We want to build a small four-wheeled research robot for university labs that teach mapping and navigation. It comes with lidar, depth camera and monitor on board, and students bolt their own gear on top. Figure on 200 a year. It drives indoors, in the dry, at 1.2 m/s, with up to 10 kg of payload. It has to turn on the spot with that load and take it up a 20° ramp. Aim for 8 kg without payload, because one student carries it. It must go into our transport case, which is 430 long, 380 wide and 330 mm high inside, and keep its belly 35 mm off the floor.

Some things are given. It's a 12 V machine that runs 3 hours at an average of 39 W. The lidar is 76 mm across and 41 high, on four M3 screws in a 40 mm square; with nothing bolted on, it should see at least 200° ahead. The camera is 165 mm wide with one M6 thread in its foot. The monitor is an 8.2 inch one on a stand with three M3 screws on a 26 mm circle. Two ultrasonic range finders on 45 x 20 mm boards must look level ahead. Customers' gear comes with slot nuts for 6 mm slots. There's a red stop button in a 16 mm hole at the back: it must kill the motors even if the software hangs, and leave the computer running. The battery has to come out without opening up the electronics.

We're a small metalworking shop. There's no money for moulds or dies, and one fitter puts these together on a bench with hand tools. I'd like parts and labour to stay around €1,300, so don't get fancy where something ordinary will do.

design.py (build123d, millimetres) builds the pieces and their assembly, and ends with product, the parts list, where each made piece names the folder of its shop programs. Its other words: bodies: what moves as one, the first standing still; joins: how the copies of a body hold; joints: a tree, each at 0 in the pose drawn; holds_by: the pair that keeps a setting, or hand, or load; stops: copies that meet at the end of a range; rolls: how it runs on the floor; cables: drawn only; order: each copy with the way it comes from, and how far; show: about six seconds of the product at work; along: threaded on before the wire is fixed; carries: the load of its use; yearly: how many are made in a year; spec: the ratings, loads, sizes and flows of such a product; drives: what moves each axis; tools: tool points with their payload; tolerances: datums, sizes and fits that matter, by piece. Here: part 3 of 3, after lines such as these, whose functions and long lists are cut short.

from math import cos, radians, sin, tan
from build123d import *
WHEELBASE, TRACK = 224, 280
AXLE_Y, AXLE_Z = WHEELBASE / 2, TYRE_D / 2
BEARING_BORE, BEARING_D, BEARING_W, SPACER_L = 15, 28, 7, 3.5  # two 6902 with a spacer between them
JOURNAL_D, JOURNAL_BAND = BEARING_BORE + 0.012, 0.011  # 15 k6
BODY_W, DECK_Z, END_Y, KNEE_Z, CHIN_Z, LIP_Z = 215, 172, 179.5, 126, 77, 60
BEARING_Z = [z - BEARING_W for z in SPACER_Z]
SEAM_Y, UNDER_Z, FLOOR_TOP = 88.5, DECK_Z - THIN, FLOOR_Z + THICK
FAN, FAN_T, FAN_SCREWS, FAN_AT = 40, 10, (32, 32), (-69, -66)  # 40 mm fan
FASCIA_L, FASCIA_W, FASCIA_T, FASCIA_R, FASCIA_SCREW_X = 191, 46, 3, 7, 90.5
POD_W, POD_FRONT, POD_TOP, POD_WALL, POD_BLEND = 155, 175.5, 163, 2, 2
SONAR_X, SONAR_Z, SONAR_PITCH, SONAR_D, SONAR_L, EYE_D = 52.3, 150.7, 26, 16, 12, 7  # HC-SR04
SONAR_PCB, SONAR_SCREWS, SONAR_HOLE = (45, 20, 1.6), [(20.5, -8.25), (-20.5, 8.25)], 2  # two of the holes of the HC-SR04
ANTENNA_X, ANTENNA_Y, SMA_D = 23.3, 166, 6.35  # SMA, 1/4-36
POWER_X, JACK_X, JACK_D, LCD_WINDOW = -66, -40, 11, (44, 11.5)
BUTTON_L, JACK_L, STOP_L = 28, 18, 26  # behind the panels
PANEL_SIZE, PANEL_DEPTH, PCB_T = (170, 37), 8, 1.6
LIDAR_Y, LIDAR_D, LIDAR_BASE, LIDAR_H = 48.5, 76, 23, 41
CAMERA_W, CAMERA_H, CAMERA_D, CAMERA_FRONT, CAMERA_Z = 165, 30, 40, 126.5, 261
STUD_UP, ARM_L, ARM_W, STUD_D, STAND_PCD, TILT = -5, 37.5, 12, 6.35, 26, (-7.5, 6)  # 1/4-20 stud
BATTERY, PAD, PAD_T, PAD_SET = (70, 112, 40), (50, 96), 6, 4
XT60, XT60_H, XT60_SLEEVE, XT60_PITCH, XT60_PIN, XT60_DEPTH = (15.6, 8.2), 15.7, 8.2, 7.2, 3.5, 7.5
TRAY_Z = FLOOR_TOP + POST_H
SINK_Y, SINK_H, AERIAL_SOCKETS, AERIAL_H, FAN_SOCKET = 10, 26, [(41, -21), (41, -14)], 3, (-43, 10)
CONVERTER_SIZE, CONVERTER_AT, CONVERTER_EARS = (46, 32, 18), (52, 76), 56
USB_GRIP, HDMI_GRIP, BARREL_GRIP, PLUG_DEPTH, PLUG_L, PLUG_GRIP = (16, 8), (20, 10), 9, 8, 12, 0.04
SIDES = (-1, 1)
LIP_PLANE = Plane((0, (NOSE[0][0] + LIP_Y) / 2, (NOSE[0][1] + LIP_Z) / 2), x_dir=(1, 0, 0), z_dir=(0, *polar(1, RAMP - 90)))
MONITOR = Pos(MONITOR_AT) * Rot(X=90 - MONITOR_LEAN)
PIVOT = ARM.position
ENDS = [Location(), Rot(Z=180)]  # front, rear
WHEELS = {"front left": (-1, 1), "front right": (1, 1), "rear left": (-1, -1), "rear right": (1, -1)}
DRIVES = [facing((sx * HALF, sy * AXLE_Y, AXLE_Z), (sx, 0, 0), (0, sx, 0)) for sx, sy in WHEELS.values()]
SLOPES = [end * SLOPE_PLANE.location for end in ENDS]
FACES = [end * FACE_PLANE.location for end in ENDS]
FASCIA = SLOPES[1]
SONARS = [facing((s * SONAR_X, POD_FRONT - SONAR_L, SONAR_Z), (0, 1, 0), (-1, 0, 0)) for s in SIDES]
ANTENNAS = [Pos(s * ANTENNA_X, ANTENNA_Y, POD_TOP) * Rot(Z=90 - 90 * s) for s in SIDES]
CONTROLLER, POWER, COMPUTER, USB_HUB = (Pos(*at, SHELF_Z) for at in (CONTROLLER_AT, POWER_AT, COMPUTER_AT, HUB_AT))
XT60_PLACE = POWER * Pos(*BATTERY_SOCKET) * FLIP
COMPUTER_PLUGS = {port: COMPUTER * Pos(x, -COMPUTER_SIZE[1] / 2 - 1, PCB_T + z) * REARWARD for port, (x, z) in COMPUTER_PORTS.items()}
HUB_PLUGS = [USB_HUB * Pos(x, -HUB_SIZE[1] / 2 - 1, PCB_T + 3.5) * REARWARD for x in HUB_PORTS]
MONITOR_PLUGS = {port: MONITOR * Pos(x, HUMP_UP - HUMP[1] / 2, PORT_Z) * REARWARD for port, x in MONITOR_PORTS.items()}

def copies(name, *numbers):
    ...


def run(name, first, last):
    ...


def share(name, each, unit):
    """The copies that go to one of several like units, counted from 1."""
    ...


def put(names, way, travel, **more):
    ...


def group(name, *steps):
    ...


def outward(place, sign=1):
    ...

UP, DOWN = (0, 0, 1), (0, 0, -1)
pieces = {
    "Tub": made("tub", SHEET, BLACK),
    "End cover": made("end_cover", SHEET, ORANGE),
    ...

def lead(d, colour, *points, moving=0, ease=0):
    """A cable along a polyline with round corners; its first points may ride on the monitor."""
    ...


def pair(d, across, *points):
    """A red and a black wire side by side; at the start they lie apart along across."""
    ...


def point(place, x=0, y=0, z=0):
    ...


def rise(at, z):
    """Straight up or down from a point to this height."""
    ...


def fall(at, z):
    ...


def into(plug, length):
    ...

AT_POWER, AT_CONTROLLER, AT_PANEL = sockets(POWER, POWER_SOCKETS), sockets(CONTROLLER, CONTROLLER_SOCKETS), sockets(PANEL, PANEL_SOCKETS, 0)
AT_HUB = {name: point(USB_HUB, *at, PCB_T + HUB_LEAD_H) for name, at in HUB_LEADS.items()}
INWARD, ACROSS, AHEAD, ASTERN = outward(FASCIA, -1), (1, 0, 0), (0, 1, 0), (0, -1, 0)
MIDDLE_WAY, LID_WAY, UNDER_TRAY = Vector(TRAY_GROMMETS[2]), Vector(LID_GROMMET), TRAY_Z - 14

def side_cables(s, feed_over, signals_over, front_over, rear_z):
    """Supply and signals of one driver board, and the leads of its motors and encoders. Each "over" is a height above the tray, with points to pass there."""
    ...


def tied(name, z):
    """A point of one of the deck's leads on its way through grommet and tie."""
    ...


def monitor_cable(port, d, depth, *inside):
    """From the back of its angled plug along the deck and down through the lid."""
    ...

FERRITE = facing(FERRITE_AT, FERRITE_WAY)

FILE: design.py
CONVERTER_ENDS = [Vector(CONVERTER_AT[0] + s * CONVERTER_SIZE[0] / 2, CONVERTER_AT[1] - 10, TRAY_Z + 12) for s in SIDES]
SONAR_LEADS = [point(place, 0, -5, -SONAR_PCB[2] - 6) for place in SONARS]
BUTTON_END, JACK_END, STOP_END = FASCIA * Pos(POWER_X, 0, FASCIA_T - BUTTON_L), point(FASCIA, JACK_X, 0, FASCIA_T - JACK_L), point(FACES[1], z=-STOP_L)

BATTERY_LEAD, BATTERY_PLUG = Vector(BATTERY[0] / 2, -51, 84), point(XT60_PLACE, z=XT60_H + XT60_SLEEVE)
FAN_LEAD, SINK_FAN_LEAD = Vector(FAN_AT[0] + FAN / 2, FAN_AT[1], FLOOR_TOP + FAN_T / 2), point(COMPUTER, -FAN / 2, SINK_Y, PCB_T + SINK_H + FAN_T / 2)
AERIALS = [point(COMPUTER, *at, PCB_T + AERIAL_H) for at in AERIAL_SOCKETS]

# Supply rails
#   Battery 12 V, 21 A in a loaded turn, 36 A for a second with all motors at their limit and all outlets loaded: pack, XT60 over the hatch, power board.
#   Motors 12 V, 17.6 A rated and 30 A peak: 30 A fuse over the hatch, then the 40 A relays K2 and K3 in series, and an XT30 pair to each driver board.
#   Switched 12 V, 10 A fuse and 16 A relay K1, pulled in by the power button: monitor 1.1 A, converter 2.6 A, panel 4 A, fan 0.2 A, controller 1.1 A, each on its own fuse.
#   The charging socket feeds the pack 2 A through a 2.6 A fuse and an ideal diode, so that the pack reaches the charger's 12.6 V.
#   5 V 5 A from the converter: 2 A to the computer and its fan, and 1 A by a pair of its own to the USB hub, which feeds camera and lidar.
#   User's 5 V 3 A from the panel board's own converter, which limits a short: both outlets and the three servo ports. The outlets also give 12 V 1 A each.
#   Controller 5 V 1 A, of which range finders and the 3.3 V logic take 0.25 A; none of it reaches the user's ports.
# Drives and inputs
#   Wheel motors, 4.4 A rated and 7.5 A peak: one VNH5019 bridge each, red and black pair from the driver board of that side. The bridges brake them in service.
#   Driver boards: ten-core lead from the controller, with direction, PWM and current sense.
#   Encoders, 3.3 V: a four-core lead each, with a four-pole JST PH plug, to timers 4, 2, 5 and 3 of the controller.
#   Emergency stop: its closed contact, by its own pair and the only three-pole plug of the power board, carries the coil current of both K2 and K3, and either of them cuts all four motors.
#   Brake: with the stop pressed or the power off, the back contact of K3 puts 0.33 ohm across the drivers' supply, and the motors brake into it through the bridges' diodes.
#   Restart: the controller reads the stop on its five-core supply lead. Only on a new command it pulls K3 in, lets the drivers charge through 47 ohm, and closes K2.
#   Range finders, 5 V: four-core leads with the smaller JST ZH plug to the controller. Infrared receiver: three-core lead to the controller.
#   Display, mode switches, serial and servo ports: twelve-core lead from the panel board to the controller.
#   Lidar with its motor and encoder, depth camera: USB leads to the hub. Hub and controller: USB leads to the computer; the controller's has a five-pole JST PH plug.
#   Monitor: HDMI from the computer, 12 V from the power board. Antennas: coaxial pigtails to the computer.
#   Fans: that on the sink has its pair to the computer. The exhaust fan, with a pair to the power board, draws air in at the lid and blows it out through the floor.
cables = [
    *pair(3.4, AHEAD, BATTERY_LEAD, BATTERY_LEAD + (37, 0, 0), (72, BATTERY_PLUG.Y, 57), *fall(BATTERY_PLUG, 57)),  # long enough to lay the pack down before it is unplugged
    *side_cables(-1, [147], [131], [128, (-46, -11)], 122),
    *side_cables(1, [134, (76, -40)], [136, (50, 14), (10, -4)], [128, (60, 12), (0, -20)], 130),
    lead(3.5, "black", *rise(AT_POWER["controller"], 151), (0, -100, 151), *fall(AT_CONTROLLER["supply"], 140)),
    *pair(2, ACROSS, *rise(AT_POWER["converter"], 147), (92, 30, 147), CONVERTER_ENDS[1] + (15, 0, 0), CONVERTER_ENDS[1]),
    *pair(1.2, AHEAD, FAN_LEAD, FAN_LEAD + (14, 0, 0), *rise(MIDDLE_WAY + (-3, 5, 62), 138), *fall(AT_POWER["fan"], 138)),
    *pair(1, AHEAD, SINK_FAN_LEAD, *fall(point(COMPUTER, *FAN_SOCKET, PCB_T + AERIAL_H), SINK_FAN_LEAD.Z)),
    lead(3.5, "black", CONVERTER_ENDS[0], CONVERTER_ENDS[0] - (14, 0, 0), (15, 26, 140), (-45, 22, 140), (-71, 10, 140), *into(COMPUTER_PLUGS["power"], 13)),
    *pair(1.6, AHEAD, CONVERTER_ENDS[0] + (0, 12, 0), *rise(CONVERTER_ENDS[0] + (-8, 12, 0), 130), *fall(AT_HUB["supply"], 130)),
    lead(3, "black", *rise(AT_HUB["usb"], 147), (-34, 10, 147), *into(COMPUTER_PLUGS["hub"], 13)),
    lead(3, "black", *rise(AT_CONTROLLER["usb"], 128), *into(COMPUTER_PLUGS["controller"], 21)),
    # Deck; each has a loop inside, so that the deck lifts 100 mm before anything is unplugged
    lead(3.5, "black", (0, CAMERA_FRONT - CAMERA_D + 0.6, CAMERA_Z - 8), (0, 62, CAMERA_Z - 8), point(FERRITE, z=-22), point(FERRITE, z=22), (-67, 12, 205), (-50, 2, 193), (-22, -10, 184),
         *rise(tied("camera", 183), 152), (-4, 66, 152), (34, 66, 152), (42, -2, 152), *into(HUB_PLUGS[0], 14), ease=6.5),
    lead(3, "black", (0, LIDAR_Y - LIDAR_D / 2 - 3, DECK_Z + 9), *rise(tied("lidar", DECK_Z + 9), 157), (8, 58, 157), (50, 58, 157), (62, -1, 157), *into(HUB_PLUGS[1], 13)),
    monitor_cable("hdmi", 4.5, HDMI_GRIP[1] / 2, tied("hdmi", 153), (-24, -78, 155), (-66, -70, 155), (-54, 4, 155), *into(COMPUTER_PLUGS["hdmi"], 19)),
    monitor_cable("power", 3, BARREL_GRIP / 2, tied("power", 157), (80, -22, 161), (80, -56, 161), *fall(AT_POWER["monitor"], 161)),
    # Front
    lead(3, "grey", SONAR_LEADS[0], SONAR_LEADS[0] - (0, 22, 0), (-83, 110, 143), *fall(AT_CONTROLLER["left sonar"], 143)),
    lead(3, "grey", SONAR_LEADS[1], SONAR_LEADS[1] - (0, 32, 0), (-89, 118, 136), (-89, -45, 136), *fall(AT_CONTROLLER["right sonar"], 136)),
    lead(2.4, "grey", (0, POD_FRONT - SONAR_L - 1.6, SONAR_Z), (0, 132, SONAR_Z), (-94, 128, 149), (-94, -55, 149), *fall(AT_CONTROLLER["infrared"], 149)),
    *[lead(1.4, "black", *rise(point(place, z=-POD_WALL - 6), z + 8), (s * ANTENNA_X, 146, z), (-70 - 5 * s, 146, z), (-70 - 5 * s, 126, z), (end.X + 2 * s, 126, z), *fall(end, z))
      for s, place, end, z in zip(SIDES, ANTENNAS, AERIALS[::-1], (122, 128))],  # a loop in the nose pays out as the cover comes off
    # Rear
    lead(4, "grey", AT_PANEL["signals"], AT_PANEL["signals"] + INWARD * 26, (-40, -126, 126), (-56, -96, 138), *fall(AT_CONTROLLER["panel"], 138)),
    *pair(2, ACROSS, AT_PANEL["supply"], AT_PANEL["supply"] + INWARD * 22, (52, -124, 143), *fall(AT_POWER["panel"], 143)),
    *[wire for y, z in ((3, 141), (-3, 135))  # contact and lamp of the power button
      for wire in pair(1.4, ACROSS, point(BUTTON_END, y=y), point(BUTTON_END, y=y, z=-8), (-20, -134, z), (30, -110, z), *fall(AT_POWER["button"] + (y * 0.8, 0, 0), z))],
    *pair(1.8, ACROSS, JACK_END, JACK_END + INWARD * 9, (-25, -128, 146), (20, -120, 146), (20, -92, 146), (20, -70, 124), *fall(AT_POWER["charger"], 124)),
    *pair(1.6, ACROSS, STOP_END, STOP_END + (0, 12, 0), (71, -134, 106), (71, -130, 139), *fall(AT_POWER["stop"], 139)),
]

joins = [[copy, host, "press"] for host, fitted in {
    "Tub-1": run("Wall nut", 1, 16) + run("Tab nut", 1, 4) + run("Ramp nut", 1, 2) + run("Hatch nut", 1, 4) + run("Floor standoff", 1, 8) + run("Stud", 1, 4) + run("Fan stud", 1, 4),
    **{f"Cross member-{n}": share("Beam nut", 3, n) + share("Beam end nut", 2, n) + share("Rail nut", 2, n) for n in (1, 2)},
    **{f"End cover-{n}": share("Fascia nut", 2, n) for n in (1, 2)},
    "Deck lid-1": run("Lid nut", 1, 4),
    "Tray-1": run("Tray standoff", 1, 10) + run("Computer standoff", 1, 4) + run("Tray nut", 1, 2),
    "Control plate-1": run("Insert", 1, 5),  # knurled, and melted in with an iron
    **{f"Hub-{n}": share("Bearing inner ring", 2, n) for n in (1, 2, 3, 4)},
    # The sockets' spring contacts grip the plugs
    "Computer-1": ["USB plug-1", "USB plug-2", "HDMI plug-1", "Barrel plug-1"],
    "Battery socket-1": ["Battery plug-1"],
    "USB hub-1": ["USB plug-3", "USB plug-4"],
    "Monitor-1": ["HDMI plug-2", "Barrel plug-2"],
}.items() for copy in fitted]
PANEL_PARTS = ["LCD-1", "Power outlet-1", "Power outlet-2", "Serial socket-1", "Pin header-1", "Slide switch-1", "Slide switch-2"]
joins += [[part, "Panel board-1", "solder"] for part in PANEL_PARTS] + [["Battery socket-1", "Power board-1", "solder"]]
joins += [[f"Grommet-{n}", "Tray-1", "snap"] for n in (1, 2, 3)] + [["Split grommet-1", "Deck lid-1", "snap"], ["Blind grommet-1", "End cover-1", "snap"]]
joins += [[f"Valve-{n}", f"Inner tube-{n}", "glue"] for n in (1, 2, 3, 4)]  # vulcanised by the tube's maker
joins += [["Battery pad-1", "Battery hatch-1", "glue"], ["Infrared receiver-1", "Sensor housing-1", "glue"]]


def wheel_parts(n):
    return [f"{name}-{n}" for name in ("Outer rim", "Inner rim", "Tyre", "Inner tube", "Valve")] + share("Rim bolt", 4, n)


def wheel_body(n):
    return [f"{name}-{n}" for name in ("Hub", "Gearmotor shaft", "Wheel screw")] + share("Bearing inner ring", 2, n) + share("Hub spacer", 2, n) + wheel_parts(n)


def drive_steps(n):
    out, back = outward(DRIVES[n - 1]), outward(DRIVES[n - 1], -1)
    first, second = ([f"Bearing inner ring-{k}", f"Bearing outer ring-{k}"] for k in (2 * n - 1, 2 * n))
    return [group(f"spindle {n}", put(f"Hub-{n}", UP, 10), put(first, out, 28), put(f"Hub spacer-{2 * n - 1}", out, 22), put(second, out, 18)),
            group(f"drive {n}", put(f"Bearing carrier-{n}", UP, 10), put(f"@spindle {n}", out, 22), put([f"Gearmotor-{n}", f"Gearmotor shaft-{n}"], back, 25),
                  put(f"Bearing retainer-{n}", out, 15), put(share("Motor screw", 4, n), out, 35)),
            put(f"@drive {n}", out, 110), put(share("Carrier screw", 4, n), out, 15)]


def wheel_steps(n):
    out = outward(DRIVES[n - 1])
    return [put(f"Hub spacer-{2 * n}", out, 10), put(wheel_parts(n), out, 45), put(f"Wheel screw-{n}", out, 35)]


def beam_steps(n):
    side = 1 if n == 1 else -1
    return [group(f"cross member {n}", put(f"Cross member-{n}", UP, 10), put(share("Beam nut", 3, n) + share("Rail nut", 2, n), DOWN, 2),
                  put(f"Beam end nut-{2 * n - 1}", (side, 0, 0), 2), put(f"Beam end nut-{2 * n}", (-side, 0, 0), 2)),
            put(f"@cross member {n}", UP, 20), put(f"Side screw-{2 * n - 1}", (-side, 0, 0), 12), put(f"Side screw-{2 * n}", (side, 0, 0), 12)]


def cover_steps(n):
    screws, ahead = share("Cover screw", 6, n), outward(FACES[n - 1])
    return [put(f"@cover {n}", ahead, 95), put(screws[:3], UP, 12), put(screws[3:5], ahead, 12), put(screws[5], outward(ENDS[n - 1] * LIP_PLANE.location), 12)]


order = [
    put("Tub-1", UP, 10),
    put(run("Wall nut", 1, 4) + run("Wall nut", 9, 12), (1, 0, 0), 5), put(run("Wall nut", 5, 8) + run("Wall nut", 13, 16), (-1, 0, 0), 5),
    put(copies("Tab nut", 1, 2), ASTERN, 5), put(copies("Tab nut", 3, 4), AHEAD, 5),
    *[put(f"Ramp nut-{n}", outward(ENDS[n - 1] * LIP_PLANE.location, -1), 5) for n in (1, 2)],
    put(run("Floor standoff", 1, 8) + run("Stud", 1, 4) + run("Fan stud", 1, 4), DOWN, 20), put(run("Hatch nut", 1, 4), UP, 5),
    *[step for n in (1, 2, 3, 4) for step in drive_steps(n)],
    put(["Battery strap-1", "Exhaust fan-1"], UP, 125), put(run("Lock nut", 1, 8), UP, 12),
    put(run("Driver board", 1, 2), UP, 120), put(run("Board screw", 1, 8), UP, 10),
    put(run("Post", 1, 4), UP, 125), put(run("Post screw", 1, 4), DOWN, 12),
    group("power", put("Power board-1", UP, 10), put("Battery socket-1", DOWN, 10)),
    group("tray", put("Tray-1", UP, 10), put(run("Tray standoff", 1, 10) + run("Computer standoff", 1, 4) + run("Tray nut", 1, 2), DOWN, 10), put(run("Grommet", 1, 3), UP, 8),
          put("@power", UP, 25), put(["Computer-1", "Computer fan-1"], UP, 20), put(["Controller board-1", "USB hub-1", "Converter-1"], UP, 20),
          put(run("Board screw", 9, 18) + run("Computer screw", 1, 4) + run("Converter screw", 1, 2), UP, 10),
          put(run("USB plug", 1, 2) + ["Barrel plug-1"], ASTERN, 10)),
    put("@tray", UP, 75), put(run("Post screw", 5, 8), UP, 12),
    *beam_steps(1), *beam_steps(2),
    group("sensor pod", put("Sensor housing-1", UP, 10),
          {"put": run("Antenna socket", 1, 2), "path": [[0, 0, -10.3], [0, -30, 0]]}, put(run("Antenna nut", 1, 2), UP, 10),
          *[put([f"Antenna elbow-{n}", f"Antenna-{n}"], UP, 10) for n in (1, 2)],
          *[put([f"Range finder-{n}", *share("Transducer mesh", 2, n)], ASTERN, 25) for n in (1, 2)], put(run("Sensor screw", 1, 4), ASTERN, 15),
          put("Infrared receiver-1", ASTERN, 25)),
    group("cover 1", put("End cover-1", UP, 10), put(copies("Fascia nut", 1, 2), outward(SLOPES[0], -1), 5), put("Blind grommet-1", AHEAD, 8),
          put("@sensor pod", outward(SLOPES[0]), 20), put(copies("Fascia screw", 1, 2), outward(SLOPES[0]), 12)),
    group("panel", put("Panel board-1", UP, 10), put(PANEL_PARTS, outward(FASCIA), 10)),
    group("controls", put("Control plate-1", UP, 10), put(run("Insert", 1, 5), outward(FASCIA, -1), 6), put(["Power button-1", "Charging socket-1"], outward(FASCIA), 32),
          put(["Button nut-1", "Socket nut-1"], outward(FASCIA, -1), 28), put("@panel", outward(FASCIA, -1), 22), put(run("Panel screw", 1, 5), outward(FASCIA, -1), 10)),
    group("cover 2", put("End cover-2", UP, 10), put(copies("Fascia nut", 3, 4), outward(FASCIA, -1), 5),
          put(["Emergency stop switch-1", "Emergency stop button-1"], ASTERN, 30), put("Button nut-2", AHEAD, 28),
          put("@controls", outward(FASCIA), 30), put(copies("Fascia screw", 3, 4), outward(FASCIA), 12)),
    *cover_steps(1), *cover_steps(2),  # the covers' leads are plugged in from above, through the open deck
    group("camera", put("Camera plate-1", UP, 10), put(["Depth camera-1", *run("Camera lens", 1, 3)], UP, 10), put("Camera screw-1", DOWN, 14)),
    group("deck", put("Deck lid-1", UP, 10), put(run("Lid nut", 1, 4), DOWN, 5), put(run("Rail", 1, 2), UP, 10), put(run("Rail screw", 1, 4), UP, 18),
          put(["Lidar base-1", "Lidar head-1"], UP, 10), put(["Monitor stand-1", "Stand arm-1", "Lock wheel-1"], UP, 10),
          put(run("Deck screw", 1, 4) + run("Stand screw", 1, 3), DOWN, 12),
          put(run("Post", 5, 8), UP, 10), put(run("Post screw", 9, 12), DOWN, 12),
          put("@camera", UP, 10), put(run("Plate screw", 1, 4), UP, 12),
          put(["Monitor-1", "Monitor screen-1", "Screen cushion-1"], Plane(MONITOR).y_dir, 40),  # the lock wheel is run up against it afterwards
          put(["HDMI plug-2", "Barrel plug-2"], outward(MONITOR_PLUGS["hdmi"]), 9),
          put("Split grommet-1", UP, 8), {"put": ["Cable tie-1"], "in_place": "tied"}),  # after the four leads have gone through the bare hole
    put(run("USB plug", 3, 4) + ["HDMI plug-1"], ASTERN, 10),  # the deck is held over the body on the loops of its leads
    put("@deck", UP, 25), put(run("Rail screw", 5, 8), UP, 18), put("Ferrite-1", UP, 20),  # the sleeve comes on the camera's cable
    *[step for n in (1, 2, 3, 4) for step in wheel_steps(n)],
    put("Battery-1", DOWN, 48), put("Battery plug-1", DOWN, 45),
    group("hatch", put("Battery hatch-1", UP, 10), put("Battery pad-1", UP, 10)), put("@hatch", DOWN, 12), put(run("Hatch screw", 1, 4), DOWN, 10),
]

product = {
    "name": "Four-wheel skid-steer research robot with lidar",
    "yearly": 200,
    "pieces": pieces,
    "bodies": {"frame": ["Tub-1"], **{f"{name} wheel": wheel_body(n) for n, name in enumerate(WHEELS, 1)}, "lidar head": ["Lidar head-1"],
               "monitor": ["Monitor-1", "Monitor screen-1", "Screen cushion-1", "Stand arm-1", "Lock wheel-1", "HDMI plug-2", "Barrel plug-2"]},
    "joins": joins,
    "joints": [*[{"name": f"{name} wheel", "type": "hinge", "on": "frame", "moves": f"{name} wheel", "at": [sx * TRACK / 2, sy * AXLE_Y, AXLE_Z], "axis": [-1, 0, 0]} for name, (sx, sy) in WHEELS.items()],
               {"name": "lidar scan", "type": "hinge", "on": "frame", "moves": "lidar head", "at": [0, LIDAR_Y, DECK_Z + LIDAR_BASE], "axis": UP},
               {"name": "monitor tilt", "type": "hinge", "on": "frame", "moves": "monitor", "at": PIVOT, "axis": [1, 0, 0], "range": TILT, "holds_by": ["Monitor stand-1", "Stand arm-1"]}],
    "stops": [{"joint": "monitor tilt", "at": angle, "between": ["Stand arm-1", "Monitor stand-1"]} for angle in TILT],
    # The wheels' speed is that of 1.2 m/s. A turn on the spot with the payload takes 1.8 N m; the controller limits each motor to 7.5 A
    "drives": [*[{"joint": f"{name} wheel", "by": [f"Gearmotor-{n}", f"Gearmotor shaft-{n}"], "rated": 1.8, "peak": 3.2, "speed": 148 * 6} for n, name in enumerate(WHEELS, 1)],
               {"joint": "lidar scan", "by": ["Lidar base-1", "Lidar head-1"], "rated": 0.005, "peak": 0.01, "speed": 3600}],
    "rolls": {"along": AHEAD, "wheels": [[f"{name} wheel", f"Tyre-{n}"] for n, name in enumerate(WHEELS, 1)]},
    "tools": [{"on": "Deck lid-1", "at": [0, 0, DECK_Z], "payload_kg": 10}],
    "carries": [{"on": ["Rail-1", "Rail-2"], "newtons": 98}],
    "tolerances": {"Hub": {"general": "ISO 2768-mK", "features": [{"at": [JOURNAL_D / 2, 0, BEARING_Z[1] + BEARING_W / 2], "size": "h6", "ra": 0.8}]},
                   "Bearing carrier": {"general": "ISO 2768-mK", "features": [{"at": [BEARING_D / 2, 0, BEARING_Z[1] + BEARING_W / 2], "size": "H7", "ra": 0.8}]}},
    "cables": cables,
    "order": order,
    "show": [{"move": {"roll": 450, "lidar scan": 900}, "seconds": 2},
             {"move": {"monitor tilt": TILT[0], "lidar scan": 1440}, "seconds": 1.2},
             {"move": {"roll": 0, "monitor tilt": TILT[1], "lidar scan": 2340}, "seconds": 2},
             {"move": {"monitor tilt": 0, "lidar scan": 2880}, "seconds": 1}],
    "spec": {"size": [330, 380, None], "grams": 8000, "volts": 12, "watts": 39, "run_hours": 3},
}
